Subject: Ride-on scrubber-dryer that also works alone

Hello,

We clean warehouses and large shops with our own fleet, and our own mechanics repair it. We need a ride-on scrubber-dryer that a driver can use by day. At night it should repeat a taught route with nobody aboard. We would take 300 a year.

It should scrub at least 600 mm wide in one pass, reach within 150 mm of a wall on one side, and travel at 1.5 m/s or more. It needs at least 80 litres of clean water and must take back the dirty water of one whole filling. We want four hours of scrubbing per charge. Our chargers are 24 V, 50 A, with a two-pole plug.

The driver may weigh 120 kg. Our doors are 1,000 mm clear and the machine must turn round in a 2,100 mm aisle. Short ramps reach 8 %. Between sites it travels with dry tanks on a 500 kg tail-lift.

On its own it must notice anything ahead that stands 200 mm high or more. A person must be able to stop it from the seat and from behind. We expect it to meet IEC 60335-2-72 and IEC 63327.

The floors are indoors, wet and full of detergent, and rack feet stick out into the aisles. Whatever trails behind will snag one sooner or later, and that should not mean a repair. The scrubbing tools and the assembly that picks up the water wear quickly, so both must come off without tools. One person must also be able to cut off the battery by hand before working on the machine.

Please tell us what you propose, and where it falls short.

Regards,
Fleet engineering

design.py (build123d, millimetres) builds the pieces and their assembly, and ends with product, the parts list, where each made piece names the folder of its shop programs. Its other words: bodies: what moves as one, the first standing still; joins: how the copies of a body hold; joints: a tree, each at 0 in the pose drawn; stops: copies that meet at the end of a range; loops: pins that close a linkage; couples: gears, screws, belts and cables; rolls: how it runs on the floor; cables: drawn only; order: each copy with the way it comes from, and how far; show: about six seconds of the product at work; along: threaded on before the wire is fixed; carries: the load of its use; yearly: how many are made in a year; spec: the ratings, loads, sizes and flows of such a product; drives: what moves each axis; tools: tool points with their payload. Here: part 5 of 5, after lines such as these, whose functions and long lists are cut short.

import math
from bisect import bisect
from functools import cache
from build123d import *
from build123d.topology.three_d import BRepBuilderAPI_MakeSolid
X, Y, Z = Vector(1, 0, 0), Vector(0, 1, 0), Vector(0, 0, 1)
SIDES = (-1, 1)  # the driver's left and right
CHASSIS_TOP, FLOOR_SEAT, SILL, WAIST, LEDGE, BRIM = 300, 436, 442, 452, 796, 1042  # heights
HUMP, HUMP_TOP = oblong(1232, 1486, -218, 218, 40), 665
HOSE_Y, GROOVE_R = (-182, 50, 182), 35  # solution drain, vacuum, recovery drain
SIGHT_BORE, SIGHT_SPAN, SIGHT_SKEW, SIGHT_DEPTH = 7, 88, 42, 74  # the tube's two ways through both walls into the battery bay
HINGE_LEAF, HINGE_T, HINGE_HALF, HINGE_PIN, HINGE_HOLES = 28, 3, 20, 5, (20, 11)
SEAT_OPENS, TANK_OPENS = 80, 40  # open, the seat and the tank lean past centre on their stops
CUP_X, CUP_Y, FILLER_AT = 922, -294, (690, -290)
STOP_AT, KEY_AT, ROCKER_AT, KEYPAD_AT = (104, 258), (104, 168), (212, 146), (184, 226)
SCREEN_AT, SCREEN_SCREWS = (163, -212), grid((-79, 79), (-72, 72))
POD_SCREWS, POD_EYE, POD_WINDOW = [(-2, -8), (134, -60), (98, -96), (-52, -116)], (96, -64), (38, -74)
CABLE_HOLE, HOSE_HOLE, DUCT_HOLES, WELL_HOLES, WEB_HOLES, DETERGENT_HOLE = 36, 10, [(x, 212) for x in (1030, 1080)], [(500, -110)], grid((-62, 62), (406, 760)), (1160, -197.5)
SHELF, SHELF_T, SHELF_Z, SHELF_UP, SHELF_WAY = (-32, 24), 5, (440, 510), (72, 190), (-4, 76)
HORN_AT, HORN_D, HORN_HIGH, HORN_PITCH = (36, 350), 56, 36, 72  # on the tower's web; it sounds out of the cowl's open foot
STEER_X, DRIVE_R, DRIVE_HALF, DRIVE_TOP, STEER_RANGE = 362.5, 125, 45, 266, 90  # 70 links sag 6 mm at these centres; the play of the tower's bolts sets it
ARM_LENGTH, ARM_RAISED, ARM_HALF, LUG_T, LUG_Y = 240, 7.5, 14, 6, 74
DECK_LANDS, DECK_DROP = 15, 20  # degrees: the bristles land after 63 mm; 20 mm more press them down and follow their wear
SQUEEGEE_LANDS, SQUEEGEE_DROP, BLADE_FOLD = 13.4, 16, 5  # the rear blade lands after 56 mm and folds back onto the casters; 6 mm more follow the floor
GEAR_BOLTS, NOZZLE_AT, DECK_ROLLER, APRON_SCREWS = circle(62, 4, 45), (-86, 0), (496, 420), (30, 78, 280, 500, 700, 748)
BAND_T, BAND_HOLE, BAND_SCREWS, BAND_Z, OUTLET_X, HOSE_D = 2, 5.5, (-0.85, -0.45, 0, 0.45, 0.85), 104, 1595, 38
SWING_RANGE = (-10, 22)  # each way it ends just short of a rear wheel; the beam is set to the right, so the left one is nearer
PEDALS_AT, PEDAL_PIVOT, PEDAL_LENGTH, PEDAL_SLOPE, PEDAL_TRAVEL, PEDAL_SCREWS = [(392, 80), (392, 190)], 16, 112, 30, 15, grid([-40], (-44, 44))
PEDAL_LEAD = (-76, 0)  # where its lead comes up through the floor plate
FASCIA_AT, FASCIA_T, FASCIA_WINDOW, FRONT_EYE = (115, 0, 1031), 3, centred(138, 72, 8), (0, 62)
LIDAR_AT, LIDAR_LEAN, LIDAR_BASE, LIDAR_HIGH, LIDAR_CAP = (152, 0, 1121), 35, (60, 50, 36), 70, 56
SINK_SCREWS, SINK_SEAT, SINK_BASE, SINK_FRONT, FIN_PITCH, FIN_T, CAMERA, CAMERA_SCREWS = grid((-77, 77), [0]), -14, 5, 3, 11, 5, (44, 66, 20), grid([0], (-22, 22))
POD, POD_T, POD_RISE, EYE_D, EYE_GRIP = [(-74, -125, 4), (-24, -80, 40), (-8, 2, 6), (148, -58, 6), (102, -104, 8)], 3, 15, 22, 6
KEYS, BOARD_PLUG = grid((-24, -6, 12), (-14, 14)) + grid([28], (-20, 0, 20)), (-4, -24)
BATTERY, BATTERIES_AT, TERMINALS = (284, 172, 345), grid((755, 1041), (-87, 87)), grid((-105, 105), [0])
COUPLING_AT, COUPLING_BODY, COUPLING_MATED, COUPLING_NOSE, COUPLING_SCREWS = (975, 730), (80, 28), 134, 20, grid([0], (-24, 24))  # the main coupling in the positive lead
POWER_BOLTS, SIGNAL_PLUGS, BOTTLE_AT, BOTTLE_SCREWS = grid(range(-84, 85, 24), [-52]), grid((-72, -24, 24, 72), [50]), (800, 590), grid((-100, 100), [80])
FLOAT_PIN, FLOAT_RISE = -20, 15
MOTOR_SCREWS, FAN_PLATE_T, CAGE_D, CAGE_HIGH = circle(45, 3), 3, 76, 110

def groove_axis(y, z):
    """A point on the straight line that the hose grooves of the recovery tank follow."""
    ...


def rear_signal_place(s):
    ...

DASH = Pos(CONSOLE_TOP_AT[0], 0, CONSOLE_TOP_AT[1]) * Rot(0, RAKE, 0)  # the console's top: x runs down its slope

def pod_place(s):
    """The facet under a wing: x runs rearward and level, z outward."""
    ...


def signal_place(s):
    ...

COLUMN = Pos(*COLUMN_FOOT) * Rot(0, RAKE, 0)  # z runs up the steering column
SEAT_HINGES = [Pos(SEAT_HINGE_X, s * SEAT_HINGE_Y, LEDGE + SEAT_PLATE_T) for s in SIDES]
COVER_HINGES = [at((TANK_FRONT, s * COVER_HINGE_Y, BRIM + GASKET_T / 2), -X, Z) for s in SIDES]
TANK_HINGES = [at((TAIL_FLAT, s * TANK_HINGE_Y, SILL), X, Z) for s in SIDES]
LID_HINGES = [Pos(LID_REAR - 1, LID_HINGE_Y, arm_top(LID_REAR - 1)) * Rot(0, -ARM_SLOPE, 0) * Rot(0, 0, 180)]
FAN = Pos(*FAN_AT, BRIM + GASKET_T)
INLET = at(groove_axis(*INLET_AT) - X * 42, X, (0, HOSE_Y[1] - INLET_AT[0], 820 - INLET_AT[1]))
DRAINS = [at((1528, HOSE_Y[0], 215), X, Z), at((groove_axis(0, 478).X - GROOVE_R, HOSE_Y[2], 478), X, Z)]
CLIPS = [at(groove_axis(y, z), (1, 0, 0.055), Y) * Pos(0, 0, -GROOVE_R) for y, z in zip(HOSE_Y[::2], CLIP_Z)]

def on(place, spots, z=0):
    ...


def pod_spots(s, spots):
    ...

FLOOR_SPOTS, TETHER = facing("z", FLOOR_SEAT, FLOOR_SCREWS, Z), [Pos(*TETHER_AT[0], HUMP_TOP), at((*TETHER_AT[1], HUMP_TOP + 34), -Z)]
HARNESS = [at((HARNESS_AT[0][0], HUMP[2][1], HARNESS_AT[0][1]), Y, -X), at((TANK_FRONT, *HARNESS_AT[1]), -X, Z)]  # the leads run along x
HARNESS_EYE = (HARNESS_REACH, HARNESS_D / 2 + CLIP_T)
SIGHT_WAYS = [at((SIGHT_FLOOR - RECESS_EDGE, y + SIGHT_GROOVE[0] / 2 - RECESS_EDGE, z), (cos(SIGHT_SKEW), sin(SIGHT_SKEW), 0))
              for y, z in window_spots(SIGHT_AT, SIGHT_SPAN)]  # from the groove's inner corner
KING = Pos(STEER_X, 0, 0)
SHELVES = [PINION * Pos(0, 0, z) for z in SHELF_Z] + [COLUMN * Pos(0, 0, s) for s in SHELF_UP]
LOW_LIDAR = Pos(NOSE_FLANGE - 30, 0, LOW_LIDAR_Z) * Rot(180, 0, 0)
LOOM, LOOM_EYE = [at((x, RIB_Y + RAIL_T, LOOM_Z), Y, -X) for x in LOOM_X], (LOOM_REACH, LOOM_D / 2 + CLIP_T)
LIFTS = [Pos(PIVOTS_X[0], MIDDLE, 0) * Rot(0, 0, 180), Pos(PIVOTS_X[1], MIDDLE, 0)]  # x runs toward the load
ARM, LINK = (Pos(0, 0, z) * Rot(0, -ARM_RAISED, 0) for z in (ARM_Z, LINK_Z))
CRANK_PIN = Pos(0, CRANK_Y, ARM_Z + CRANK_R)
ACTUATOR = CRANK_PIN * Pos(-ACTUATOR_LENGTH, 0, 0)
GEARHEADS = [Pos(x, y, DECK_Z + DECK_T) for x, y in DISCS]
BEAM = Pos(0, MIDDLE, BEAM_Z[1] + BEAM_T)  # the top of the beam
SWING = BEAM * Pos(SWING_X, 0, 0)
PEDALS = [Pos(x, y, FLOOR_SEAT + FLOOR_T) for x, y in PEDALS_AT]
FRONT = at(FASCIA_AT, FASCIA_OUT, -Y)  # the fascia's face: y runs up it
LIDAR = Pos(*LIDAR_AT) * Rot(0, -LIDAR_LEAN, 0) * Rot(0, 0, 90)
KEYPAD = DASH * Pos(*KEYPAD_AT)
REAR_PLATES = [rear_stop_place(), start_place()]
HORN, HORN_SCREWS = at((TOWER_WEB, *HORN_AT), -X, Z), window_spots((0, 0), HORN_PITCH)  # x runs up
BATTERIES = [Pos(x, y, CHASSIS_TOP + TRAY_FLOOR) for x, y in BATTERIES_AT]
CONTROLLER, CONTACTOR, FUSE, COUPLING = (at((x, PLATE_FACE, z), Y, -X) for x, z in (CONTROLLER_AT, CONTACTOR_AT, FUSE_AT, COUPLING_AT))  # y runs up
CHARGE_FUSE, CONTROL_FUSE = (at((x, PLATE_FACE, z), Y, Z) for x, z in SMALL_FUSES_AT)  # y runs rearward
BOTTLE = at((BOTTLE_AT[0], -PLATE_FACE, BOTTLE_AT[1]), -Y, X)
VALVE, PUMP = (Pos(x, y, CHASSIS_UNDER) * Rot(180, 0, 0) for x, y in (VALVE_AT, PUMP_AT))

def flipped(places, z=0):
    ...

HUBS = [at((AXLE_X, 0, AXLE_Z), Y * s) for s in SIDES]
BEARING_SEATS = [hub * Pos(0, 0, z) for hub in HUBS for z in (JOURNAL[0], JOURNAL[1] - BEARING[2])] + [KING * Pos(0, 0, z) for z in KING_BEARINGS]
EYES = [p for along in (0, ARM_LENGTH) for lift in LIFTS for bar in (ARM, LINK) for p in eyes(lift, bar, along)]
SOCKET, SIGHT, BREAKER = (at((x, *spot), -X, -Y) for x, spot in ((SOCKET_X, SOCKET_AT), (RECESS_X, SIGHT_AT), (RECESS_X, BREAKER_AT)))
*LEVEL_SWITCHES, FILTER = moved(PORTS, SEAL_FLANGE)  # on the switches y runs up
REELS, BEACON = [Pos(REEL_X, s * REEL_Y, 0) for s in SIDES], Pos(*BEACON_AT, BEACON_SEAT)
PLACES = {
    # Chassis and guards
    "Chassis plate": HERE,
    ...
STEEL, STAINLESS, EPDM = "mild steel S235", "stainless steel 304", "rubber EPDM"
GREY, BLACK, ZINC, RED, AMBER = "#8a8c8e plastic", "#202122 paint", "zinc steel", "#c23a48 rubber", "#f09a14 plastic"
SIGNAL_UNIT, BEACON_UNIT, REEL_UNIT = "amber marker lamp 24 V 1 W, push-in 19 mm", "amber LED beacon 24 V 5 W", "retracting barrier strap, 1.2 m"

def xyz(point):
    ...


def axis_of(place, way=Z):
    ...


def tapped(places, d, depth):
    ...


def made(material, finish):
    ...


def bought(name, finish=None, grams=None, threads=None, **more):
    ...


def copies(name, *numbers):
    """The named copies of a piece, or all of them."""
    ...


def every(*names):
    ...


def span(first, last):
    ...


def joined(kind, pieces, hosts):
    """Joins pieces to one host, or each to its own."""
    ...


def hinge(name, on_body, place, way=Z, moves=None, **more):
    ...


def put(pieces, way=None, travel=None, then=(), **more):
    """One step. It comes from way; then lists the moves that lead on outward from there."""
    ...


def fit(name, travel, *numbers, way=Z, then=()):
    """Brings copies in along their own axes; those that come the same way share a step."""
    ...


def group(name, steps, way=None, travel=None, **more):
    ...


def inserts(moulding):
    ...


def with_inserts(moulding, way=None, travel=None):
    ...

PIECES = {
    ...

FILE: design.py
    "Tank seal": bought("edge seal with EPDM sponge bulb, for a 6 mm wall", "black rubber", 110, material="foam"),
    "Tank cover": made("HDPE", GREY),
    "Fan plate": made(STAINLESS, "stainless steel"),
    "Fan gasket": made(EPDM, "black rubber"),
    "Vacuum motor": bought("two-stage vacuum motor 24 V 450 W", "aluminium", 2400, tapped(flipped(on(Location(), MOTOR_SCREWS)), 5, 12)),
    "Float cage": bought("float cage with ball and dust filter", "white plastic", 140),
    "Motor screw": bought("ISO7380 M5x16", "stainless steel"),
    "Cover screw": bought("ISO7380 M5x12", "stainless steel"),
    "Strap reel": bought(REEL_UNIT, "black plastic", 380),
    "Strap end": bought(REEL_UNIT, "#d9c52a plastic", 10),
    "Beacon base": bought(BEACON_UNIT, "black plastic", 160),
    "Beacon dome": bought(BEACON_UNIT, AMBER, 90),
    "Rear plate": made(STEEL, BLACK),
    "Rear screw": bought("ISO7380 M4x8"),
}

BODIES = {
    "frame": ["Chassis plate-1"],
    "fork": every("Kingpin", "Kingpin flange", "Kingpin spacer", "Drive case", "Drive bolt", "Key", "Chain wheel", "Kingpin washer", "Kingpin nut") + copies("Inner ring", 5, 6),
    "drive wheel": ["Drive wheel-1"],
    "pinion": every("Pinion shaft", "Chain pinion", "Steering sleeve") + ["Joint yoke-1"] + copies("Bearing collar", 1, 2) + copies("Set screw", 1, 2) + copies("Cross pin", 1, 2, 3),
    "cross": ["Joint cross-1"],
    "column": every("Column", "Steering wheel") + ["Joint yoke-2"] + copies("Bearing collar", 3, 4) + copies("Set screw", 3, 4) + copies("Cross pin", 4, 5),
    "deck": every("Deck plate", "Apron", "Apron strip", "Apron washer", "Apron screw", "Brush motor", "Gearhead bolt", "Nozzle", "Left holder", "Right holder", "Left side blade", "Right side blade", "Blade stud", "Blade clamp",
                  "Blade nut", "Holder bolt", "Holder nut") + copies("Star nut", *span(1, 8)) + ["Roller post-1", "Roller screw-1", "Wide washer-9"],
    "squeegee": every("Carrier", "Swing pin", "Thrust washer", "End washer", "Swing nut") + ["Stop post-3"],
    "beam": every("Swing arm", "Caster fork", "Caster nut", "Beam plate", "Rear wall", "Front wall", "Outlet", "Rear blade", "Front blade", "Rear band", "Front band", "Band screw", "Knob bolt")
    + copies("Star nut", 9, 10) + copies("Roller post", 2, 3) + copies("Roller screw", 2, 3) + copies("Wide washer", 10, 11),
    "seat": every("Seat", "Seat plate", "Seat bolt", "Plate screw") + copies("Hinge leaf", 1, 2),
    "detergent lid": ["Detergent lid-1", "Hinge leaf-3"] + copies("Hinge screw", 19, 20) + inserts("Detergent lid"),
    "recovery tank": every("Recovery tank", "Tank hinge leaf", "Inlet elbow", "Riser bend", "Hose clip", "Clip screw", "Drain cuff", "Tank seal") + ["Level switch-2", "Drain elbow-2"] + copies("Hinge base", 4, 5)
    + inserts("Recovery tank") + copies("Hinge screw", *span(5, 12)) + ["Port seal-2", "Tether eye-2", "Tether screw-2", "Harness clip-2", "Harness screw-2"],
    "tank cover": every("Tank cover", "Fan plate", "Fan gasket", "Vacuum motor", "Float cage", "Motor screw", "Cover screw", "Strap reel", "Strap end", "Beacon base", "Beacon dome", "Rear plate", "Rear screw", "Start button")
    + ["Stop button-2"] + [c for name in ("Control nut", "Signal", "Signal lens") for c in copies(name, 3, 4)] + copies("Hinge leaf", 4, 5)
    + inserts("Tank cover") + copies("Hinge screw", *span(13, 16)),
}

JOINTS = [
    hinge("steering", "frame", KING * Pos(0, 0, CHASSIS_TOP), moves="fork", range=[-STEER_RANGE, STEER_RANGE]),
    hinge("traction", "fork", PLACES["Drive wheel"][0], moves="drive wheel"),
    hinge("pinion", "frame", SHELVES[0]),
    hinge("cross", "pinion", COLUMN, Y),
    hinge("column", "frame", SHELVES[2]),
    hinge("squeegee swing", "squeegee", SWING, moves="beam", range=list(SWING_RANGE)),
    hinge("seat", "frame", SEAT_HINGES[0] * Pos(0, 0, HINGE_PIN), -Y, range=[0, SEAT_OPENS], holds_by=["Hinge base-1", "Hinge leaf-1"]),
    hinge("detergent lid", "frame", LID_HINGES[0] * Pos(0, 0, HINGE_PIN), -Y, range=[0, SEAT_OPENS], holds_by=["Hinge base-3", "Hinge leaf-3"]),
    hinge("recovery tank", "frame", TANK_HINGES[0] * Pos(0, 0, HINGE_PIN), -Y, range=[0, TANK_OPENS], holds_by="hand"),  # tipped when empty, it hangs 12 degrees past centre on its tether
    hinge("tank cover", "recovery tank", COVER_HINGES[0] * Pos(0, 0, HINGE_PIN), -Y, range=[0, SEAT_OPENS], holds_by=["Hinge base-4", "Hinge leaf-4"], after={"seat": SEAT_OPENS}),
]
LOOPS = [{"between": ["cross", "column"], "at": xyz(COLUMN * Pos(14, 0, 0)), "axis": axis_of(COLUMN, X)}]
for k, (side, pedal) in enumerate((("left", "brake pedal"), ("right", "accelerator")), 1):
    BODIES |= {f"{side} wheel": [f"Rear wheel-{k}", f"Wheel cap-{k}"] + copies("Outer ring", 2 * k - 1, 2 * k), f"{side} brush": [f"Brush hub-{k}", f"Brush-{k}"],
               f"{side} caster": [f"Caster wheel-{3 - k}"], f"{side} roller": [f"Roller-{4 - k}"], pedal: [f"Treadle-{k}"]}
    JOINTS += [hinge(f"{side} wheel", "frame", BEARING_SEATS[2 * k - 2]), hinge(f"{side} brush", "deck", GEARHEADS[k - 1]), hinge(f"{side} caster", "beam", PLACES["Caster wheel"][2 - k]),
               hinge(f"{side} roller", "beam", PLACES["Roller"][3 - k]), hinge(pedal, "frame", PLACES["Treadle"][k - 1], -Y, range=[0, PEDAL_TRAVEL], holds_by=[f"Pedal base-{k}", f"Treadle-{k}"])]
for k, (name, tank) in enumerate((("solution float", "frame"), ("recovery float", "recovery tank")), 1):
    BODIES[name] = [f"Float-{k}"]
    JOINTS.append(hinge(name, tank, LEVEL_SWITCHES[k - 1] * Pos(0, 0, FLOAT_PIN), X, range=[0, FLOAT_RISE], holds_by="load"))
BODIES["deck roller"] = ["Roller-1"]
JOINTS.append(hinge("deck roller", "deck", PLACES["Roller"][0]))
for k, (load, lift, drop) in enumerate(zip(("deck", "squeegee"), LIFTS, (DECK_DROP, SQUEEGEE_DROP)), 1):
    eye = 4 * k - 3  # the first of the lift's four eyes at the chassis; those at the load are numbered 8 higher
    BODIES[load] += copies("Load lug", 2 * k - 1, 2 * k) + [c for name in ("Short pin", "E-clip") for c in copies(name, *span(eye + 8, eye + 11))]
    BODIES |= {f"{load} arm": copies("Lift arm", 2 * k - 1, 2 * k) + copies("Cross bar", k, k + 2) + [f"Crank-{k}", f"Long pin-{k + 2}", f"E-clip-{k + 18}"] + copies("Bush", eye, eye + 1, eye + 8, eye + 9),
               f"{load} actuator": [f"{load.title()} actuator-1"], f"{load} rod": [f"{load.title()} rod-1"]}
    JOINTS += [hinge(f"{load} lift", "frame", lift * ARM, Y, f"{load} arm", range=[0, drop]), hinge(f"{load} level", f"{load} arm", lift * ARM * Pos(ARM_LENGTH, 0, 0), Y, load),
               hinge(f"{load} actuator", "frame", lift * ACTUATOR, Y), {**hinge(f"{load} rod", f"{load} actuator", lift * ACTUATOR, X), "type": "slide"}]
    LOOPS.append({"between": [f"{load} rod", f"{load} arm"], "at": xyz(lift * CRANK_PIN), "axis": xyz(Y)})
    for n, name in enumerate((f"{load} link A", f"{load} link B")):
        BODIES[name] = [f"Lift link-{2 * k - 1 + n}"] + copies("Bush", eye + 2 + n, eye + 10 + n)
        JOINTS.append(hinge(name, "frame", EYES[eye + 1 + n]))
        LOOPS.append({"between": [name, load], "at": xyz(EYES[eye + 9 + n]), "axis": xyz(Y)})

JOINS = (
    # MIG welds; TIG on the stainless beam
    joined("weld", every("Rail", "Nose rib", "Cross member", "Front bulkhead", "Rear bulkhead", "Axle upright", "Hoop", "Guard hanger", "Lift hanger", "Actuator lug"), "Chassis plate-1")
    + joined("weld", copies("Rail"), "Front bulkhead-1") + joined("weld", copies("Rail"), "Rear bulkhead-1") + joined("weld", copies("Axle upright"), "Axle-1") + joined("weld", copies("Guard tab"), copies("Axle upright"))
    + joined("weld", ["Front guard-1", "Lidar crown-1"], "Lidar guard-1") + joined("weld", every("Tower foot", "Shelf", "Cowl ear", "Tower nut"), "Tower-1") + joined("weld", ["Kingpin flange-1"], "Kingpin-1")
    + joined("weld", every("Lift arm", "Crank"), copies("Cross bar", 1, 1, 2, 2, 1, 2)) + joined("weld", copies("Lift arm"), copies("Cross bar", 3, 3, 4, 4))
    + joined("weld", every("Load lug", "Swing pin"), 2 * ["Deck plate-1"] + 3 * ["Carrier-1"])
    + joined("weld", every("Rear wall", "Front wall", "Outlet"), "Beam plate-1") + joined("weld", copies("Weld nut"), 2 * ["Front bulkhead-1"] + 4 * ["Chassis plate-1"])
    + joined("weld", copies("Stop post"), 2 * ["Chassis plate-1"] + ["Carrier-1"]) + [join for member in copies("Cross member") for join in joined("weld", every("Rail", "Nose rib"), member)]
    + joined("snap", every("Cable entry", "Hose grommet", "Grommet", "Web grommet"), 4 * ["Chassis plate-1"] + copies("Shelf", 1, 1, 2, 2, 3, 3, 4, 4) + 4 * ["Tower-1"])
    + joined("press", copies("Outer ring"), copies("Rear wheel", 1, 1, 2, 2) + 2 * ["Kingpin housing-1"]) + joined("snap", copies("Wheel cap"), copies("Rear wheel"))
    + joined("press", copies("Cross pin"), 3 * ["Pinion shaft-1"] + 2 * ["Column-1"])
    + joined("press", copies("Bush"), 2 * [c for k in (1, 3) for name in ("Lift arm", "Lift link") for c in copies(name, k, k + 1)])
    + joined("snap", copies("E-clip"), every("Short pin", "Long pin")) + joined("snap", copies("Brush"), copies("Brush hub"))
    + joined("press", copies("Nozzle"), "Deck plate-1") + joined("press", copies("Pedal stud"), "Floor plate-1") + joined("press", copies("Blade stud"), 3 * ["Left holder-1"] + 3 * ["Right holder-1"])
    + [join for name in ("Solution tank", "Recovery tank", "Tank cover", "Seat housing", "Detergent lid", "Console") for join in joined("press", inserts(name), f"{name}-1")]
    + joined("press", every("Tank insert", "Bucket cap", "Hose cap") + ["Drain elbow-1"] + copies("Port seal", 1, 3), "Solution tank-1") + joined("press", every("Level switch", "Filter"), copies("Port seal"))
    + joined("press", ["Port seal-2", "Drain elbow-2", "Inlet elbow-1", "Tank seal-1"], "Recovery tank-1") + joined("press", copies("Riser bend"), ["Inlet elbow-1", "Riser bend-1"])
    + joined("clamp", copies("Drain cuff"), copies("Hose clip")) + joined("press", every("Cup insert", "Funnel"), "Seat housing-1")
    # rails and bulkheads box the batteries in
    + joined("rests", ["Battery tray-1"], "Chassis plate-1") + joined("rests", copies("Battery"), "Battery tray-1") + joined("glue", copies("Tread"), "Floor plate-1")
    + joined("press", copies("Signal"), 2 * ["Console-1"] + 2 * ["Tank cover-1"]) + joined("snap", every("Camera", "Side camera"), ["Fascia-1"] + 2 * ["Left pod-1", "Right pod-1"])
    + joined("press", copies("Standoff"), "Panel-1") + joined("snap", ["Rocker-1"], "Panel-1") + joined("press", ["Column boot-1"], "Console-1") + joined("snap", copies("Cowl plug"), "Cowl-1")
)

UP_COLUMN, DOWN = Vector(axis_of(COLUMN)), -Z * 320


def lift_order(k):
    """Hangs an arm and its links under the chassis, and pins the actuator to its crank."""
    eye, outward = 4 * k - 3, axis_of(LIFTS[k - 1], X)
    steps = put(f"Cross bar-{k}") + fit("Crank", 60, k) + fit("Lift arm", 20, 2 * k - 1, way=-Y) + fit("Cross bar", 20, k + 2) + fit("Lift arm", 20, 2 * k, way=Y) + fit("Bush", 12, eye, eye + 1, eye + 8, eye + 9)
    order = group(f"lift {k}", steps, outward, 160, then=[DOWN])
    for n, link in enumerate(copies("Lift link", 2 * k - 1, 2 * k)):
        order += group(f"link {2 * k - 1 + n}", put(link) + fit("Bush", 12, eye + 2 + n, eye + 10 + n), axis_of(LIFTS[k - 1] * LINK, X), 60)
    return order + pinned(span(eye, eye + 3)) + fit("Long pin", 76, k + 2, way=-Z) + fit("E-clip", 22, k + 18, way=-X)


def pinned(numbers, aside=None):
    """Short pins and their clips; those over a load come in from aside, the clips over the outer cross bar."""
    then = [X * aside, DOWN] if aside else ()
    return fit("Short pin", 22, *numbers, way=-Z, then=then) + fit("E-clip", 22, *numbers, way=-X, then=then and [Z * 22, *then])


def holder_order(k, side):
    studs, bolts = span(3 * k - 2, 3 * k), (2 * k - 1, 2 * k)
    inward = axis_of(PLACES["Blade clamp"][k - 1])
    steps = (put(f"{side} holder-1") + fit("Holder bolt", 95, *bolts) + fit("Holder nut", 95, *bolts) + fit("Blade stud", 24, *studs, way=-Z) + put(f"{side} side blade-1", inward, 24) + fit("Blade clamp", 20, k)
             + fit("Blade nut", 16, *studs) + fit("Star nut", 80, *bolts, way=-Z))
    return group(f"{side} side squeegee", steps, -Z, 70) + fit("Star nut", 58, *(n + 4 for n in bolts))


def roller_order(*numbers):
    return fit("Roller post", 20, *numbers) + fit("Roller", 16, *numbers) + fit("Wide washer", 10, *(n + 8 for n in numbers)) + fit("Roller screw", 54, *numbers)


def bearings(*numbers, way=Z):
    return [step for n in numbers for step in put([f"Inner ring-{n}", f"Outer ring-{n}"], axis_of(BEARING_SEATS[n - 1], way), 30)]


def unit(names, k, way, travel):
    """The parts of a bought unit go in together."""
    return put([f"{name}-{k}" for name in names], axis_of(PLACES[names[0]][k - 1], way), travel)


HINGE, SIGNAL, FLANGED, FLOAT = ("Hinge base", "Hinge leaf"), ("Signal", "Signal lens"), ("Flange bearing", "Bearing collar"), ("Level switch", "Float")
CHASSIS_ORDER = (put("Chassis plate-1") + put(every("Rail", "Nose rib"), Z, 30) + fit("Stop post", 40, 1, 2) + put(every("Cross member", "Front bulkhead", "Rear bulkhead"), Z, 90)
                 + put(every("Hoop", "Guard hanger", "Lift hanger", "Actuator lug", "Axle upright"), -Z, 30)
                 + put("Axle-1", Y, 660) + fit("Guard tab", 20, way=Y) + fit("Weld nut", 10) + fit("Cable entry", 10) + fit("Hose grommet", 10))
DECK_ORDER = (put("Deck plate-1") + fit("Load lug", 20, 1, 2) + fit("Nozzle", 20) + [s for k in (1, 2) for s in unit(("Brush motor", "Brush hub"), k, Z, 80)] + fit("Gearhead bolt", 20)
              + fit("Apron", 10) + fit("Apron strip", 10) + fit("Apron washer", 10) + fit("Apron screw", 16) + holder_order(1, "Left") + holder_order(2, "Right") + roller_order(1))
CARRIER_ORDER = (put("Carrier-1") + fit("Load lug", 20, 3, 4) + put("Swing pin-1", -Z, 20) + fit("Stop post", 40, 3) + put("Thrust washer-1", -Z, 40)
                 + group("swing arm", put("Swing arm-1") + [s for k in (1, 2) for s in unit(("Caster fork", "Caster wheel"), k, -Z, 24)] + fit("Caster nut", 20), -Z, 40)
                 + put("Thrust washer-2", -Z, 30) + put("End washer-1", -Z, 30) + fit("Swing nut", 30))
BEAM_ORDER = (put("Beam plate-1") + put(every("Rear wall", "Front wall"), -Z, 20) + fit("Outlet", 20) + fit("Knob bolt", 50) + put("Rear blade-1", X, 20) + put("Rear band-1", X, 20) + put("Front blade-1", -X, 20)
              + put("Front band-1", -X, 20) + fit("Band screw", 14) + roller_order(2, 3))
TOWER_ORDER = (put("Tower-1") + put("Tower foot-1", -Z, 20) + fit("Tower nut", 10) + fit("Shelf", 140, way=X) + put(copies("Cowl ear"), -X, 20) + fit("Grommet", 10) + fit("Web grommet", 10)
               + [s for k in span(1, 4) for s in unit(FLANGED, k, Z, 20)] + unit(("Steering motor", "Steering sleeve"), 1, Z, 20) + fit("Flange screw", 16)
               + put("Chain pinion-1", X, 60) + put(every("Joint yoke", "Joint cross"), X, 120) + put("Pinion shaft-1", -Z, 380) + put("Column-1", UP_COLUMN, 200) + fit("Cross pin", 36, 1, 2, 3, 4) + fit("Set screw", 10)
               + fit("Computer", 20) + fit("Computer screw", 12) + fit("Horn", 20) + fit("Horn screw", 12))
FASCIA_ORDER = (put("Fascia-1") + group("depth camera", put("Heat sink-1") + unit(("Depth camera", "Depth lens"), 1, Z, 30) + fit("Camera screw", 16), X, 60)
                + fit("Lidar bracket", 20, way=-Z) + fit("Sensor screw", 16) + fit("Lidar", 90, 1, way=-Z) + fit("Lidar screw", 16, 1, 2) + fit("Camera", 14, 1))
PANEL_ORDER = (put("Panel-1") + fit("Standoff", 12, way=-Z) + fit("Key mat", 12, way=-Z) + fit("Panel board", 12, way=-Z) + fit("Board screw", 10) + fit("Stop button", 44, 1) + fit("Key switch", 44)
               + fit("Control nut", 44, 1, 2) + fit("Rocker", 20))
HOUSING_ORDER = (with_inserts("Seat housing") + fit("Funnel", 40) + fit("Housing spacer", 50, way=-Z) + fit("Charge socket", 60) + fit("Socket screw", 30) + fit("Level window", 12) + fit("Breaker plate", 12) + fit("Window screw", 16)
                 + fit("Cup insert", 10) + put("Cup holder-1", Z, 20) + fit("Cup screw", 80) + with_inserts("Detergent lid", Z, 60) + unit(HINGE, 3, Z, 10) + fit("Hinge screw", 16, *span(17, 20)))
COVER_ORDER = (with_inserts("Tank cover") + group("fan", put("Fan plate-1") + fit("Fan gasket", 10) + fit("Vacuum motor", 20) + fit("Float cage", 20, way=-Z) + fit("Motor screw", 20), -Z, 180)
               + [s for k in (1, 2) for s in unit(("Strap reel", "Strap end"), k, -X, 20)] + fit("Cover screw", 16) + unit(("Beacon base", "Beacon dome"), 1, Z, 20) + [s for k in (3, 4) for s in unit(SIGNAL, k, Z, 24)]
               + [s for k, control_copy in ((1, ("Stop button", 44, 2)), (2, ("Start button", 44))) for s in
                  group(f"rear plate {k}", put(f"Rear plate-{k}") + fit(*control_copy) + fit("Control nut", 44, k + 2), axis_of(REAR_PLATES[k - 1]), 60)] + fit("Rear screw", 16))
RECOVERY_ORDER = (with_inserts("Recovery tank") + fit("Tether eye", 10, 2) + fit("Tether screw", 16, 2) + fit("Harness clip", 10, 2) + fit("Harness screw", 16, 2)
                  + fit("Port seal", 14, 2) + unit(FLOAT, 2, Z, 64) + fit("Drain elbow", 40, 2) + fit("Inlet elbow", 70) + fit("Hose clip", 40) + fit("Clip screw", 40)
                  + group("riser", put("Riser bend-1") + fit("Riser bend", 24, 2), -X, 70, then=[Z * 200])
                  + fit("Drain cuff", 60, way=-Y) + put("Tank seal-1", Z, 20) + group("cover", COVER_ORDER, Z, 130) + [s for k in (4, 5) for s in unit(HINGE, k, Z, 10)]
                  + fit("Hinge screw", 16, *span(9, 16)))
ORDER = (
    group("chassis", CHASSIS_ORDER)
    # kingpin and drive wheel
    + group("kingpin bearings", put("Kingpin housing-1") + bearings(5, way=-Z) + put("Kingpin spacer-1", Z, 70) + bearings(6), -Z, 80) + fit("Housing screw", 18)
    + group("fork", put("Kingpin flange-1") + put("Kingpin-1", Z, 20) + put(["Drive case-1", "Drive wheel-1"], -Z, 20) + fit("Drive bolt", 24), -Z, 140)
    # lifts of deck and squeegee
    + put(every("Deck actuator", "Deck rod"), -Z, 40, [-X * 40, DOWN]) + put(every("Squeegee actuator", "Squeegee rod"), -Z, 200) + fit("Long pin", 46, 1, 2, way=-Z) + fit("E-clip", 22, 17, 18, way=-X)
    + lift_order(1) + lift_order(2) + fit("Valve", 20) + fit("Pump", 20) + fit("Water screw", 12)
    # rear wheels
    + [s for k in (1, 2) for s in group(f"wheel {k}", put(f"Rear wheel-{k}") + bearings(2 * k - 1, way=-Z) + fit("Wheel spacer", 50, k) + bearings(2 * k), axis_of(HUBS[k - 1]), 70)]
    + fit("Axle washer", 10) + fit("Axle bolt", 24) + fit("Wheel cap", 20)
    # tower and steering
    + group("tower", TOWER_ORDER, Z, 20) + fit("Tower bolt", 90, then=[X * 140, Z * 900]) + put("Key-1", X, 12) + fit("Chain wheel", 60) + fit("Kingpin washer", 36) + fit("Kingpin nut", 36)
    + put("Chain-1", in_place="wound") + fit("Loom clip", 10) + fit("Loom screw", 14) + put("Lidar-2", -X, 20) + fit("Lidar screw", 16, 3, 4)
    # solution tank, deck, electrics and floor
    + group("solution tank", with_inserts("Solution tank") + fit("Tank insert", 18) + fit("Tether eye", 10, 1) + fit("Tether screw", 16, 1) + fit("Port seal", 14, 1, 3)
            + fit("Harness clip", 10, 1) + fit("Harness screw", 16, 1) + fit("Drain elbow", 40, 1) + fit("Bucket cap", 16) + fit("Hose cap", 16), Z, 1100)
    + fit("Tank bolt", 20) + fit("Filter", 20) + unit(FLOAT, 1, Z, 64) + group("deck", DECK_ORDER, -Z, 130) + pinned(span(9, 12), 150) + group("carrier", CARRIER_ORDER, -Z, 130) + pinned(span(13, 16), -80)
    + group("electrics", put("Electrics plate-1") + fit("Controller", 20) + put(every("Contactor", "Fuse", "Charge fuse", "Control fuse"), Y, 20)
            + unit(("Battery socket", "Battery plug"), 1, Z, 20) + fit("Electrics screw", 12), Z, 140)
    + group("bottle", put("Bottle plate-1") + fit("Bottle", 20) + fit("Bottle screw", 16), Z, 140) + fit("Rail bolt", 14) + put("Battery tray-1", Z, 400) + fit("Battery", 400)
    + group("floor", put("Floor plate-1") + fit("Pedal stud", 20, way=-Z) + fit("Tread", 10) + [s for k in (1, 2) for s in unit(("Pedal base", "Treadle"), k, Z, 16)] + fit("Pedal nut", 12), Z, 70) + fit("Floor screw", 16)
    # console and cowl
    + group("console", with_inserts("Console") + fit("Short spacer", 36, way=-Z) + [s for k in (1, 2) for s in unit(SIGNAL, k, Z, 24)], UP_COLUMN, 820) + fit("Wide washer", 20, 5, 6) + fit("Side screw", 66, 3, 4)
    + group("fascia", FASCIA_ORDER, -X, 90) + fit("Fascia screw", 70)
    + [s for k, side in ((1, "Left"), (2, "Right")) for s in group(f"{side} pod", put(f"{side} pod-1") + fit("Camera", 14, k + 1) + fit("Side camera", 36, k), axis_of(pod_place(2 * k - 3)), 30)] + fit("Pod screw", 14)
    + fit("Top plate", 130) + group("panel", PANEL_ORDER, UP_COLUMN, 50) + fit("Touchscreen", 30) + fit("Panel screw", 16) + fit("Screen screw", 16) + fit("Column boot", 120) + fit("Steering wheel", 50) + fit("Cross pin", 56, 5)
    + group("cowl", put("Cowl-1") + fit("Cowl plug", 12) + fit("Long spacer", 56, way=-Z) + fit("Ear spacer", 44, way=-Z) + fit("Nose spacer", 40, way=-Z), -X, 280)
    + fit("Wide washer", 20, 1, 2, 3, 4, 7, 8) + fit("Top cowl screw", 86) + fit("Side screw", 66, 1, 2) + fit("Nose screw", 110)
    # seat housing, recovery tank and seat
    + group("seat housing", HOUSING_ORDER, Z, 300) + fit("Housing washer", 12) + fit("Housing bolt", 70)
    + group("recovery tank", RECOVERY_ORDER, X, 560) + [s for k in (1, 2) for s in unit(("Tank hinge base", "Tank hinge leaf"), k, Z, 10)] + fit("Hinge screw", 16, *span(1, 8))
    + fit("Hinge strip", 10) + group("seat", put("Seat plate-1") + put("Seat-1", Z, 20) + fit("Seat bolt", 24), Z, 20) + [s for k in (1, 2) for s in unit(HINGE, k, Z, 10)] + fit("Seat hinge screw", 20) + fit("Plate screw", 10)
    # guards, brushes and squeegee
    + group("front guard", put("Front guard-1") + put("Lidar guard-1", -X, 20) + put("Lidar crown-1", Z, 20) + put("Front strip-1", -Z, 40) + fit("Strip screw", 12, *span(1, 9)), -Z, 200)
    + fit("Long pin", 46, 5, 6, way=-Z) + fit("Guard sleeve", 40) + fit("Guard spring", 40) + fit("Guard washer", 12) + fit("E-clip", 22, 21, 22, way=-X) + put("Stay spacer-1", Y, 40, [X * 30, DOWN]) + fit("Stay bolt", 44)
    + [s for k, side in ((1, "Left"), (2, "Right")) for s in group(f"{side} rear guard", put(f"{side} rear guard-1") + put(f"Rear strip-{k}", -Z, 40) + fit("Strip screw", 12, *span(3 * k + 7, 3 * k + 9)), -Z, 20)]
    + fit("Guard bolt", 14) + put(copies("Brush"), -Z, 60) + group("beam", BEAM_ORDER, -Z, 60) + fit("Star nut", 30, 9, 10)
)

def cable(d, finish, *way):
    """A lead through points; a name between them is the body that carries those that follow."""
    body, points = "frame", []
    for step in way:
        if isinstance(step, str):
            body = step
        else:
            points.append((body, Vector(xyz(step))))
    runs = [(b - a).normalized() for (_, a), (_, b) in zip(points, points[1:])]
    return {"d": d, "finish": finish, "through": [[body, xyz(p), xyz((a + b).normalized())] for (body, p), a, b in zip(points, runs[:1] + runs, runs + runs[-1:])]}


def stud(place, spot):
    """A lead's end on a terminal of the electrics plate."""
    return (place * Pos(*spot, 29)).position


def terminal(battery, end):
    return (BATTERIES[battery] * Pos(*TERMINALS[end], BATTERY[2] + 18)).position


def dropped(start, x):
    """From the controller down into the cable way, and along it to x."""
    return [start, (start.X, 226, 500), (start.X + math.copysign(30, x - start.X), 214, 420), (x, 214, 400)]


def under_floor(start):
    """Forward through the clips on the right rib, beside the steering chain."""
    front, rear = (clip * Pos(0, *LOOM_EYE) for clip in LOOM)
    return dropped(start, 620) + [(560, 200, 404), rear * Pos(-30, 0, 0), rear, front, front * Pos(20, 0, 0)]


def up_tower(y, shelves=4):
    return [(240, y, 406)] + [shelf * Pos(SHELF_WAY[0], y, z) for shelf in SHELVES[:shelves] for z in (-14, 12)]


def into_console(y):
    return [(262, y, 960), (262, y, 1010)]


def from_computer(s):
    return [(118, s * 50, 732), (122, s * 56, 756), (142, s * 62, 762), (190, s * 66, 850), (232, s * 66, 910), *into_console(s * 66)]


def under_chassis(start, hole):
    x, y = DUCT_HOLES[hole]
    return dropped(start, x - 40) + [(x, y, 340), (x, y, 280)]


def onto_tank(start):
    """Back along the hump toward the tank's hinges, and forward over it in a loop that unrolls as the recovery tank tips."""
    fixed, moving = (clip * Pos(0, *HARNESS_EYE) for clip in HARNESS)
    return [start, (start.X + 4, 228, 508), (start.X + 50, 224, 472), (1100, 220, 470), (1220, 228, 500), (1330, 228, 580), fixed, (1444, 228, 604), (1456, 227, 640), (1436, 218, 674), (1396, 200, 679),
            "recovery tank", (1186, 190, 676), (1158, 190, 690), (1150, 190, 716), moving, (1150, 180, 780)]


def into_cover(start, y):
    return [*onto_tank(start), (1150, y + 24, 850), (1148, y, 920), (1140, y, 1020), "tank cover", (1136, y, 1086), (1162, y, 1100), (1200, y, 1104)]


def to_window(s):
    """From the canister's foot (-1) or top (1) through the seat housing into the groove behind the level window."""
    way = SIGHT_WAYS[s > 0]
    return ([BOTTLE * Pos(u, s * v, 12) for u, v in ((-140, 60), (-150, 58))] + [way * Pos(0, 0, z) for z in (SIGHT_DEPTH + 10, SIGHT_DEPTH, 18, 7)]
            + [SIGHT * Pos(0, s * (SIGHT_SPAN / 2 - v), -4) for v in (16, 30)])


def panel_tail(spot, depth):
    return [DASH * Pos(*spot, -depth - 24), DASH * Pos(*spot, -depth)]


POWER, SIGNAL_IN = ([stud(CONTROLLER, spot) for spot in spots] for spots in (POWER_BOLTS, SIGNAL_PLUGS))
PLUS, MINUS, LEAD, HOSE = "red rubber", "black rubber", "black rubber", "#242526 rubber"
ACROSS = [(1085, 170, 200), (1085, 127, 185), (1085, -27, 185)]  # through the windows of the lift hangers
TO_FORK = [(530, -90, 390), (*WELL_HOLES[0], 330), (*WELL_HOLES[0], 280)]
STEERING_LOOP = [(515, -115, 246), (546, -124, 213), (582, -113, 188), (601, -72, 178), (579, -33, 181), (535, -27, 196), (495, -46, 211)]  # it pays out to full lock either way
# Rails: the battery gives 24 V, 95 A at full work, through the main coupling, the 150 A fuse and the contactor to the controller's power stages.
# Pulled by hand under the raised seat, the main coupling parts the battery from every circuit.
# Ahead of the contactor, a 63 A fuse feeds the charging socket, and a 10 A fuse the key, the controller's logic and the computer.
# The controller makes 5 V, 1 A for pedals and panel; the computer makes 5 V, 3 A for the cameras. No mains is aboard, and the chassis floats, as on battery trucks.
# Controller outputs, each on a two-core lead: traction 150 A peak, brushes 2 x 60 A, vacuum 50 A, steering 20 A, actuators 2 x 7 A, brake 1 A, valve, pump, beacon, signals, horn, contactor coil.
# Controller inputs: traction and steering encoders (in the brake and steering leads), pedals, seat switch, level switches, panel, start button; CAN to the computer.
# The key and both stop buttons lie in series with the contactor's coil: opening one drops the contactor, and the spring brake closes.
# Computer inputs: two lidars, three depth cameras, three 2D cameras, touchscreen; its fan is part of it.
CABLES = [
    # battery, fuse, contactor and charging socket
    *[cable(11, MINUS, a, (a + b) / 2 + Z * 16, b) for a, b in ((terminal(3, 1), terminal(2, 1)), (terminal(2, 0), terminal(0, 1)), (terminal(0, 0), terminal(1, 0)))],
    cable(11, PLUS, terminal(3, 0), (900, 100, 716), (832, 130, 744), (812, 176, 738), (844, 208, 731), COUPLING * Pos(COUPLING_MATED - COUPLING_BODY[0] / 2, 0, COUPLING_BODY[1] / 2)),
    cable(11, PLUS, COUPLING * Pos(-COUPLING_BODY[0] / 2, 0, COUPLING_BODY[1] / 2), (1046, 212, 724), (1064, 218, 688), (1050, 223, 652), stud(FUSE, (0, 25))),
    cable(11, PLUS, stud(FUSE, (0, -25)), (994, 228, 600), stud(CONTACTOR, (-13, 20))),
    cable(11, PLUS, stud(CONTACTOR, (13, 20)), (916, 228, 570), POWER[0]),
    cable(11, MINUS, terminal(1, 1), (890, 160, 698), (900, 214, 690), (896, 229, 650), (880, 229, 590), POWER[1]),
    cable(7, PLUS, stud(FUSE, (0, -25)), (1022, 230, 560), stud(CHARGE_FUSE, (0, 25))),
    cable(7, PLUS, stud(CHARGE_FUSE, (0, -25)), (922, 229, 560), (918, 226, 610), (914, 224, 664), (912, 204, 698), (880, 150, 714), (700, -60, 715), (598, -90, 705)),
    cable(4, PLUS, stud(FUSE, (0, -25)), (1040, 230, 540), stud(CONTROL_FUSE, (0, 25))),
    cable(4, PLUS, stud(CONTROL_FUSE, (0, -25)), (880, 232, 504), (780, 232, 590), SIGNAL_IN[2]),
    cable(7, MINUS, (598, -80, 705), (680, -30, 705), (800, 60, 695), terminal(1, 1)),
    cable(4, LEAD, SIGNAL_IN[0], (900, 226, 620), (950, 220, 590)),
    # traction, brake and steering
    cable(14, LEAD, *dropped(POWER[7], 620), (560, 196, 404), *TO_FORK, *STEERING_LOOP, "fork", KING * Pos(94, -76, 222), KING * Pos(48, -85, 225)),
    cable(8, LEAD, *dropped(SIGNAL_IN[3], 620), (560, 200, 396), *TO_FORK, *[(x, y, z + 12) for x, y, z in STEERING_LOOP], "fork", KING * Pos(92, -70, 235), KING * Pos(48, -74, 237)),
    cable(8, LEAD, *under_floor(POWER[6]), *up_tower(76, 2), SHELVES[1] * Pos(-36, 60, 80), SHELVES[1] * Pos(-45, 25, 96)),
    # brushes, actuators, valve and pump
    cable(12, LEAD, *under_chassis(POWER[2], 1), (1100, 212, 244), (1128, 212, 200), (1114, 214, 158), (1068, 215, 160), "deck", (1036, 215, 202), GEARHEADS[1] * Pos(292, 0, 58)),
    cable(12, LEAD, *under_chassis(POWER[3], 0), (1046, 202, 232), *ACROSS, (1100, -80, 190), "deck", (1066, -112, 214), GEARHEADS[0] * Pos(292, 0, 58)),
    cable(6, LEAD, *under_chassis(SIGNAL_IN[1], 1), *ACROSS[:2], (1050, 40, 186), "deck actuator", (1044, 18, 208), (1060, 15, 216)),
    cable(6, LEAD, *under_chassis(SIGNAL_IN[1], 1), (1110, 170, 200), (1118, 127, 192), "squeegee actuator", (1126, 94, 208), (1110, 85, 216)),
    cable(5, LEAD, *under_chassis(SIGNAL_IN[1], 1), *ACROSS, (1110, -130, 200), (1102, -195, 212), VALVE * Pos(0, 0, 66)),
    cable(5, LEAD, *under_chassis(SIGNAL_IN[1], 1), *ACROSS, (1150, -110, 196), (1186, -146, 202), PUMP * Pos(0, 0, 76)),
    # pedals, seat and level switches
    cable(5, LEAD, *under_floor(SIGNAL_IN[3]), *[PEDALS[0] * Pos(*p) for p in ((-88, 30, -26), (-78, 4, -18), (*PEDAL_LEAD, 0))]),
    cable(5, LEAD, *dropped(SIGNAL_IN[3], 620), (560, 200, 404), *[PEDALS[1] * Pos(*p) for p in ((88, -14, -30), (-60, 0, -26), (*PEDAL_LEAD, 0))]),
    cable(5, LEAD, SIGNAL_IN[3], (700, 226, 700), (650, 196, 750), (612, 150, 776), (622, 90, 730), (618, 30, 750), "seat", (630, 4, 782), (680, 0, 778), (700, 0, 798), (700, 0, 836)),
    cable(4, LEAD, *under_chassis(SIGNAL_IN[1], 1), *ACROSS, (1076, -150, 204), (1044, -236, 250), *[LEVEL_SWITCHES[0] * Pos(0, 0, z) for z in (20, 4)]),
    cable(4, LEAD, *onto_tank(SIGNAL_IN[0]), (1126, 76, 880), *[LEVEL_SWITCHES[1] * Pos(0, 0, z) for z in (18, 4)]),
    # key, stop buttons, panel, front signals and horn
    cable(5, LEAD, *under_floor(SIGNAL_IN[2]), *up_tower(76), *into_console(66), (244, 130, 1060), *panel_tail(KEY_AT, 38)),
    cable(4, LEAD, *panel_tail(KEY_AT, 38)[::-1], (236, 214, 1082), *panel_tail(STOP_AT, 38)),
    cable(4, LEAD, *panel_tail(STOP_AT, 38)[::-1], (250, 160, 1060), *into_console(66)[::-1], *up_tower(76)[::-1], *under_floor(SIGNAL_IN[2])[::-1]),
    cable(6, LEAD, *under_floor(SIGNAL_IN[2]), *up_tower(76), *into_console(66), (290, 160, 1066), *[KEYPAD * Pos(*BOARD_PLUG, z) for z in (-36, -12)]),
    cable(4, LEAD, *under_floor(SIGNAL_IN[2]), *up_tower(76), *into_console(66), (300, 124, 1056), *panel_tail(ROCKER_AT, 15)),
    *[cable(4, LEAD, *under_floor(SIGNAL_IN[2]), *up_tower(76), *into_console(66), (240, s * 170, 1080), signal_place(s) * Pos(0, 0, -40), signal_place(s) * Pos(0, 0, -18)) for s in SIDES],
    cable(4, LEAD, *under_floor(SIGNAL_IN[2]), (200, 70, 404), (142, 66, 398), (126, 54, 396), HORN * Pos(HORN_D / 2, 0, HORN_HIGH / 2)),
    # the computer's trunks: power and CAN, lower, upper, interface
    cable(10, LEAD, *under_floor(SIGNAL_IN[2]), (200, 62, 410), (142, 62, 404), (122, 54, 408), (118, 50, 428)),
    cable(8, LEAD, (118, -50, 428), (106, -30, 350), (96, 0, 290), LOW_LIDAR * Pos(0, 0, -LIDAR_BASE[2])),
    cable(6, LEAD, *from_computer(1), (220, 30, 1050), LIDAR * Pos(0, 0, -56), LIDAR * Pos(0, 0, -LIDAR_BASE[2])),
    cable(5, LEAD, *from_computer(1), (210, 24, 1030), (168, 0, 1028), FRONT * Pos(0, 0, -24), FRONT * Pos(0, 0, SINK_SEAT)),
    cable(4, LEAD, *from_computer(1), (210, 24, 1034), (168, 0, 1036), (146, 0, 1060), FRONT * Pos(*FRONT_EYE, -9)),
    *[cable(5, LEAD, *from_computer(s), (270, s * 150, 1056), (290, s * 226, 1074), *[pod_place(s) * Pos(*pod_spots(s, [spot])[0], z) for z in (min(end, -8) - 12, end)]) for s in SIDES for spot, end in ((POD_EYE, POD_RISE - 9), (POD_WINDOW, -17))],
    cable(8, LEAD, *from_computer(-1), (280, -160, 1060), *panel_tail(SCREEN_AT, 24)),
    # tank cover: vacuum motor, beacon, rear stop, start button and signals
    cable(10, LEAD, *into_cover(POWER[4], 90), (1270, 50, 1160), FAN * Pos(-44, 0, 125)),
    cable(4, LEAD, *into_cover(SIGNAL_IN[0], 30), (1236, 4, 1200), BEACON),
    cable(4, LEAD, *into_cover(SIGNAL_IN[0], 60), (1330, 90, 1150), (1410, 20, 1160), REAR_PLATES[0] * Pos(0, 0, -38)),
    cable(4, LEAD, *into_cover(SIGNAL_IN[0], 60), (1330, 100, 1130), (1440, 40, 1116), REAR_PLATES[1] * Pos(0, 0, -38)),
    *[cable(4, LEAD, *into_cover(SIGNAL_IN[0], s * 60), (1320, s * 140, 1110), rear_signal_place(s) * Pos(0, 0, -50), rear_signal_place(s) * Pos(0, 0, -18)) for s in SIDES],
    # water and detergent
    cable(12, HOSE, FILTER * Pos(0, 0, 80), (1050, -172, 222), (1090, -152, 238), VALVE * Pos(0, -34, 54)),
    cable(12, HOSE, VALVE * Pos(0, 34, 54), (1092, -252, 220), (1040, -230, 150), "deck", (900, -220, 184), (700, -206, 196), (650, -150, 214), GEARHEADS[0] * Pos(*NOZZLE_AT, 20)),
    cable(12, HOSE, "deck", (650, -150, 214), (620, -40, 204), (596, 150, 214), GEARHEADS[1] * Pos(*NOZZLE_AT, 20)),
    cable(12, HOSE, (*FILLER_AT, 768), (FILLER_AT[0], -280, 748), (FILLER_AT[0], -240, 740), BOTTLE * Pos(FILLER_AT[0] - BOTTLE_AT[0], 132, 20)),
    cable(6, HOSE, BOTTLE * Pos(140, -90, 20), (1040, -212, 490), (1130, -194, 464), (1160, -195.5, 380), (*DETERGENT_HOLE, 280), (1178, -198, 240), PUMP * Pos(0, 34, 64)),
    cable(6, HOSE, PUMP * Pos(0, -34, 64), (1160, -108, 210), (1140, -190, 206), (1132, -232, 232), VALVE * Pos(5, 28, 54)),
    # the recovery tank's tether, taut when it is tipped
    cable(3, "stainless steel", TETHER[0] * Pos(5, 0, 1.5), (1312, -100, HUMP_TOP + 12), (1250, -10, HUMP_TOP + 12), (1306, 84, HUMP_TOP + 16), "recovery tank", TETHER[1] * Pos(5, 0, 1.5)),
    # vacuum hose and drain hoses; the first is a wire-reinforced stretch hose, drawn at rest, which gives as the squeegee drops and swings
    cable(HOSE_D + 4, HOSE, "beam", BEAM * Pos(OUTLET_X, 0, 40), BEAM * Pos(OUTLET_X, 0, 70), "frame", (1584, HOSE_Y[1], 300), (1584, HOSE_Y[1], 400), "recovery tank", groove_axis(HOSE_Y[1], 520), groove_axis(HOSE_Y[1], 720),
          groove_axis(14, 826), groove_axis(-44, 894), INLET * Pos(HOSE_D, 0, 34)),

    cable(HOSE_D - 2, HOSE, DRAINS[0] * Pos(30, 0, 26), (1566, HOSE_Y[0], 340), "recovery tank", groove_axis(HOSE_Y[0], 480) - X * 6, CLIPS[0] * Pos(0, -24, 29.6)),
    cable(HOSE_D - 2, HOSE, "recovery tank", DRAINS[1] * Pos(30, 0, 26), groove_axis(HOSE_Y[2], 660) - X * 6, CLIPS[1] * Pos(0, -24, 29.6)),
    # the detergent's sight tube, of translucent polyurethane
    cable(6, "#d8d8de rubber", *to_window(-1), *to_window(1)[::-1]),
]

product = {
    "name": "Ride-on autonomous scrubber-dryer",
    "yearly": 300,
    "pieces": {name: piece if "bought" in piece else {"folder": name.lower().replace(" ", "_"), **piece} for name, piece in PIECES.items()},
    "bodies": BODIES,
    "joins": JOINS,
    "joints": JOINTS,
    "loops": LOOPS,
    "couples": [{"follows": "pinion", "drive": "steering", "between": ["Chain pinion-1", "Chain wheel-1"], "belt": "Chain-1"}],
    "stops": [{"joint": joint, "at": angle, "between": pair} for joint, angle, pair in (
        ("steering", -STEER_RANGE, ["Kingpin flange-1", "Stop post-2"]), ("steering", STEER_RANGE, ["Kingpin flange-1", "Stop post-1"]),
        *(("squeegee swing", angle, ["Swing arm-1", "Stop post-3"]) for angle in SWING_RANGE),
        ("seat", 0, ["Seat plate-1", "Seat housing-1"]), ("seat", SEAT_OPENS, ["Hinge leaf-1", "Hinge base-1"]),
        ("detergent lid", 0, ["Detergent lid-1", "Seat housing-1"]), ("detergent lid", SEAT_OPENS, ["Hinge leaf-3", "Hinge base-3"]),
        ("recovery tank", 0, ["Recovery tank-1", "Solution tank-1"]), ("recovery tank", TANK_OPENS, ["Tank hinge leaf-1", "Tank hinge base-1"]),
        ("tank cover", 0, ["Tank cover-1", "Tank seal-1"]), ("tank cover", SEAT_OPENS, ["Hinge leaf-4", "Hinge base-4"]),
        ("brake pedal", PEDAL_TRAVEL, ["Treadle-1", "Pedal base-1"]), ("accelerator", PEDAL_TRAVEL, ["Treadle-2", "Pedal base-2"]),
        *((f"{tank} float", angle, [f"Float-{k}", f"Level switch-{k}"]) for k, tank in ((1, "solution"), (2, "recovery")) for angle in (0, FLOAT_RISE)))],
    "drives": [
        {"joint": "steering", "by": ["Steering motor-1", "Steering sleeve-1"], "rated": 43, "peak": 90, "speed": 60},
        {"joint": "traction", "by": ["Drive case-1", "Drive wheel-1"], "rated": 53, "peak": 160, "speed": 820, "brake": True},
        {"joint": "left brush", "by": ["Brush motor-1", "Brush hub-1"], "rated": 16, "peak": 40, "speed": 1260},
        {"joint": "right brush", "by": ["Brush motor-2", "Brush hub-2"], "rated": 16, "peak": 40, "speed": 1260},
        {"joint": "deck lift", "by": ["Deck actuator-1", "Deck rod-1"], "rated": 205, "peak": 220, "speed": 4, "brake": True},
        {"joint": "squeegee lift", "by": ["Squeegee actuator-1", "Squeegee rod-1"], "rated": 205, "peak": 220, "speed": 4, "brake": True},
    ],
    "rolls": {"along": [-1, 0, 0], "wheels": [["traction", "Drive wheel-1"], ["left wheel", "Rear wheel-1"], ["right wheel", "Rear wheel-2"]], "driven_by": "traction"},
    "tools": [{"on": "Seat-1", "at": [840, 0, 925], "payload_kg": 120}],
    "carries": [{"on": ["Seat-1"], "newtons": 1200}, {"on": ["Floor plate-1"], "newtons": 1200}],
    "cables": CABLES,
    "order": ORDER,
    "show": [
        {"move": {"deck lift": DECK_LANDS, "squeegee lift": SQUEEGEE_LANDS}, "light": True, "seconds": 1},
        {"move": {"traction": -240, "left brush": 900, "right brush": -900}, "seconds": 1.5, "steady": True},
        {"move": {"steering": 50, "squeegee swing": 6, "left brush": 1620, "right brush": -1620}, "seconds": 1.2},
        {"move": {"steering": -50, "squeegee swing": -6, "left brush": 2520, "right brush": -2520}, "seconds": 1.5},
        {"move": {"steering": 0, "squeegee swing": 0, "deck lift": 0, "squeegee lift": 0}, "seconds": 1},
    ],
    "spec": {"size": [1575, 864, 1372], "grams": 417000, "volts": 24, "watts": 2300, "run_hours": 4},
}
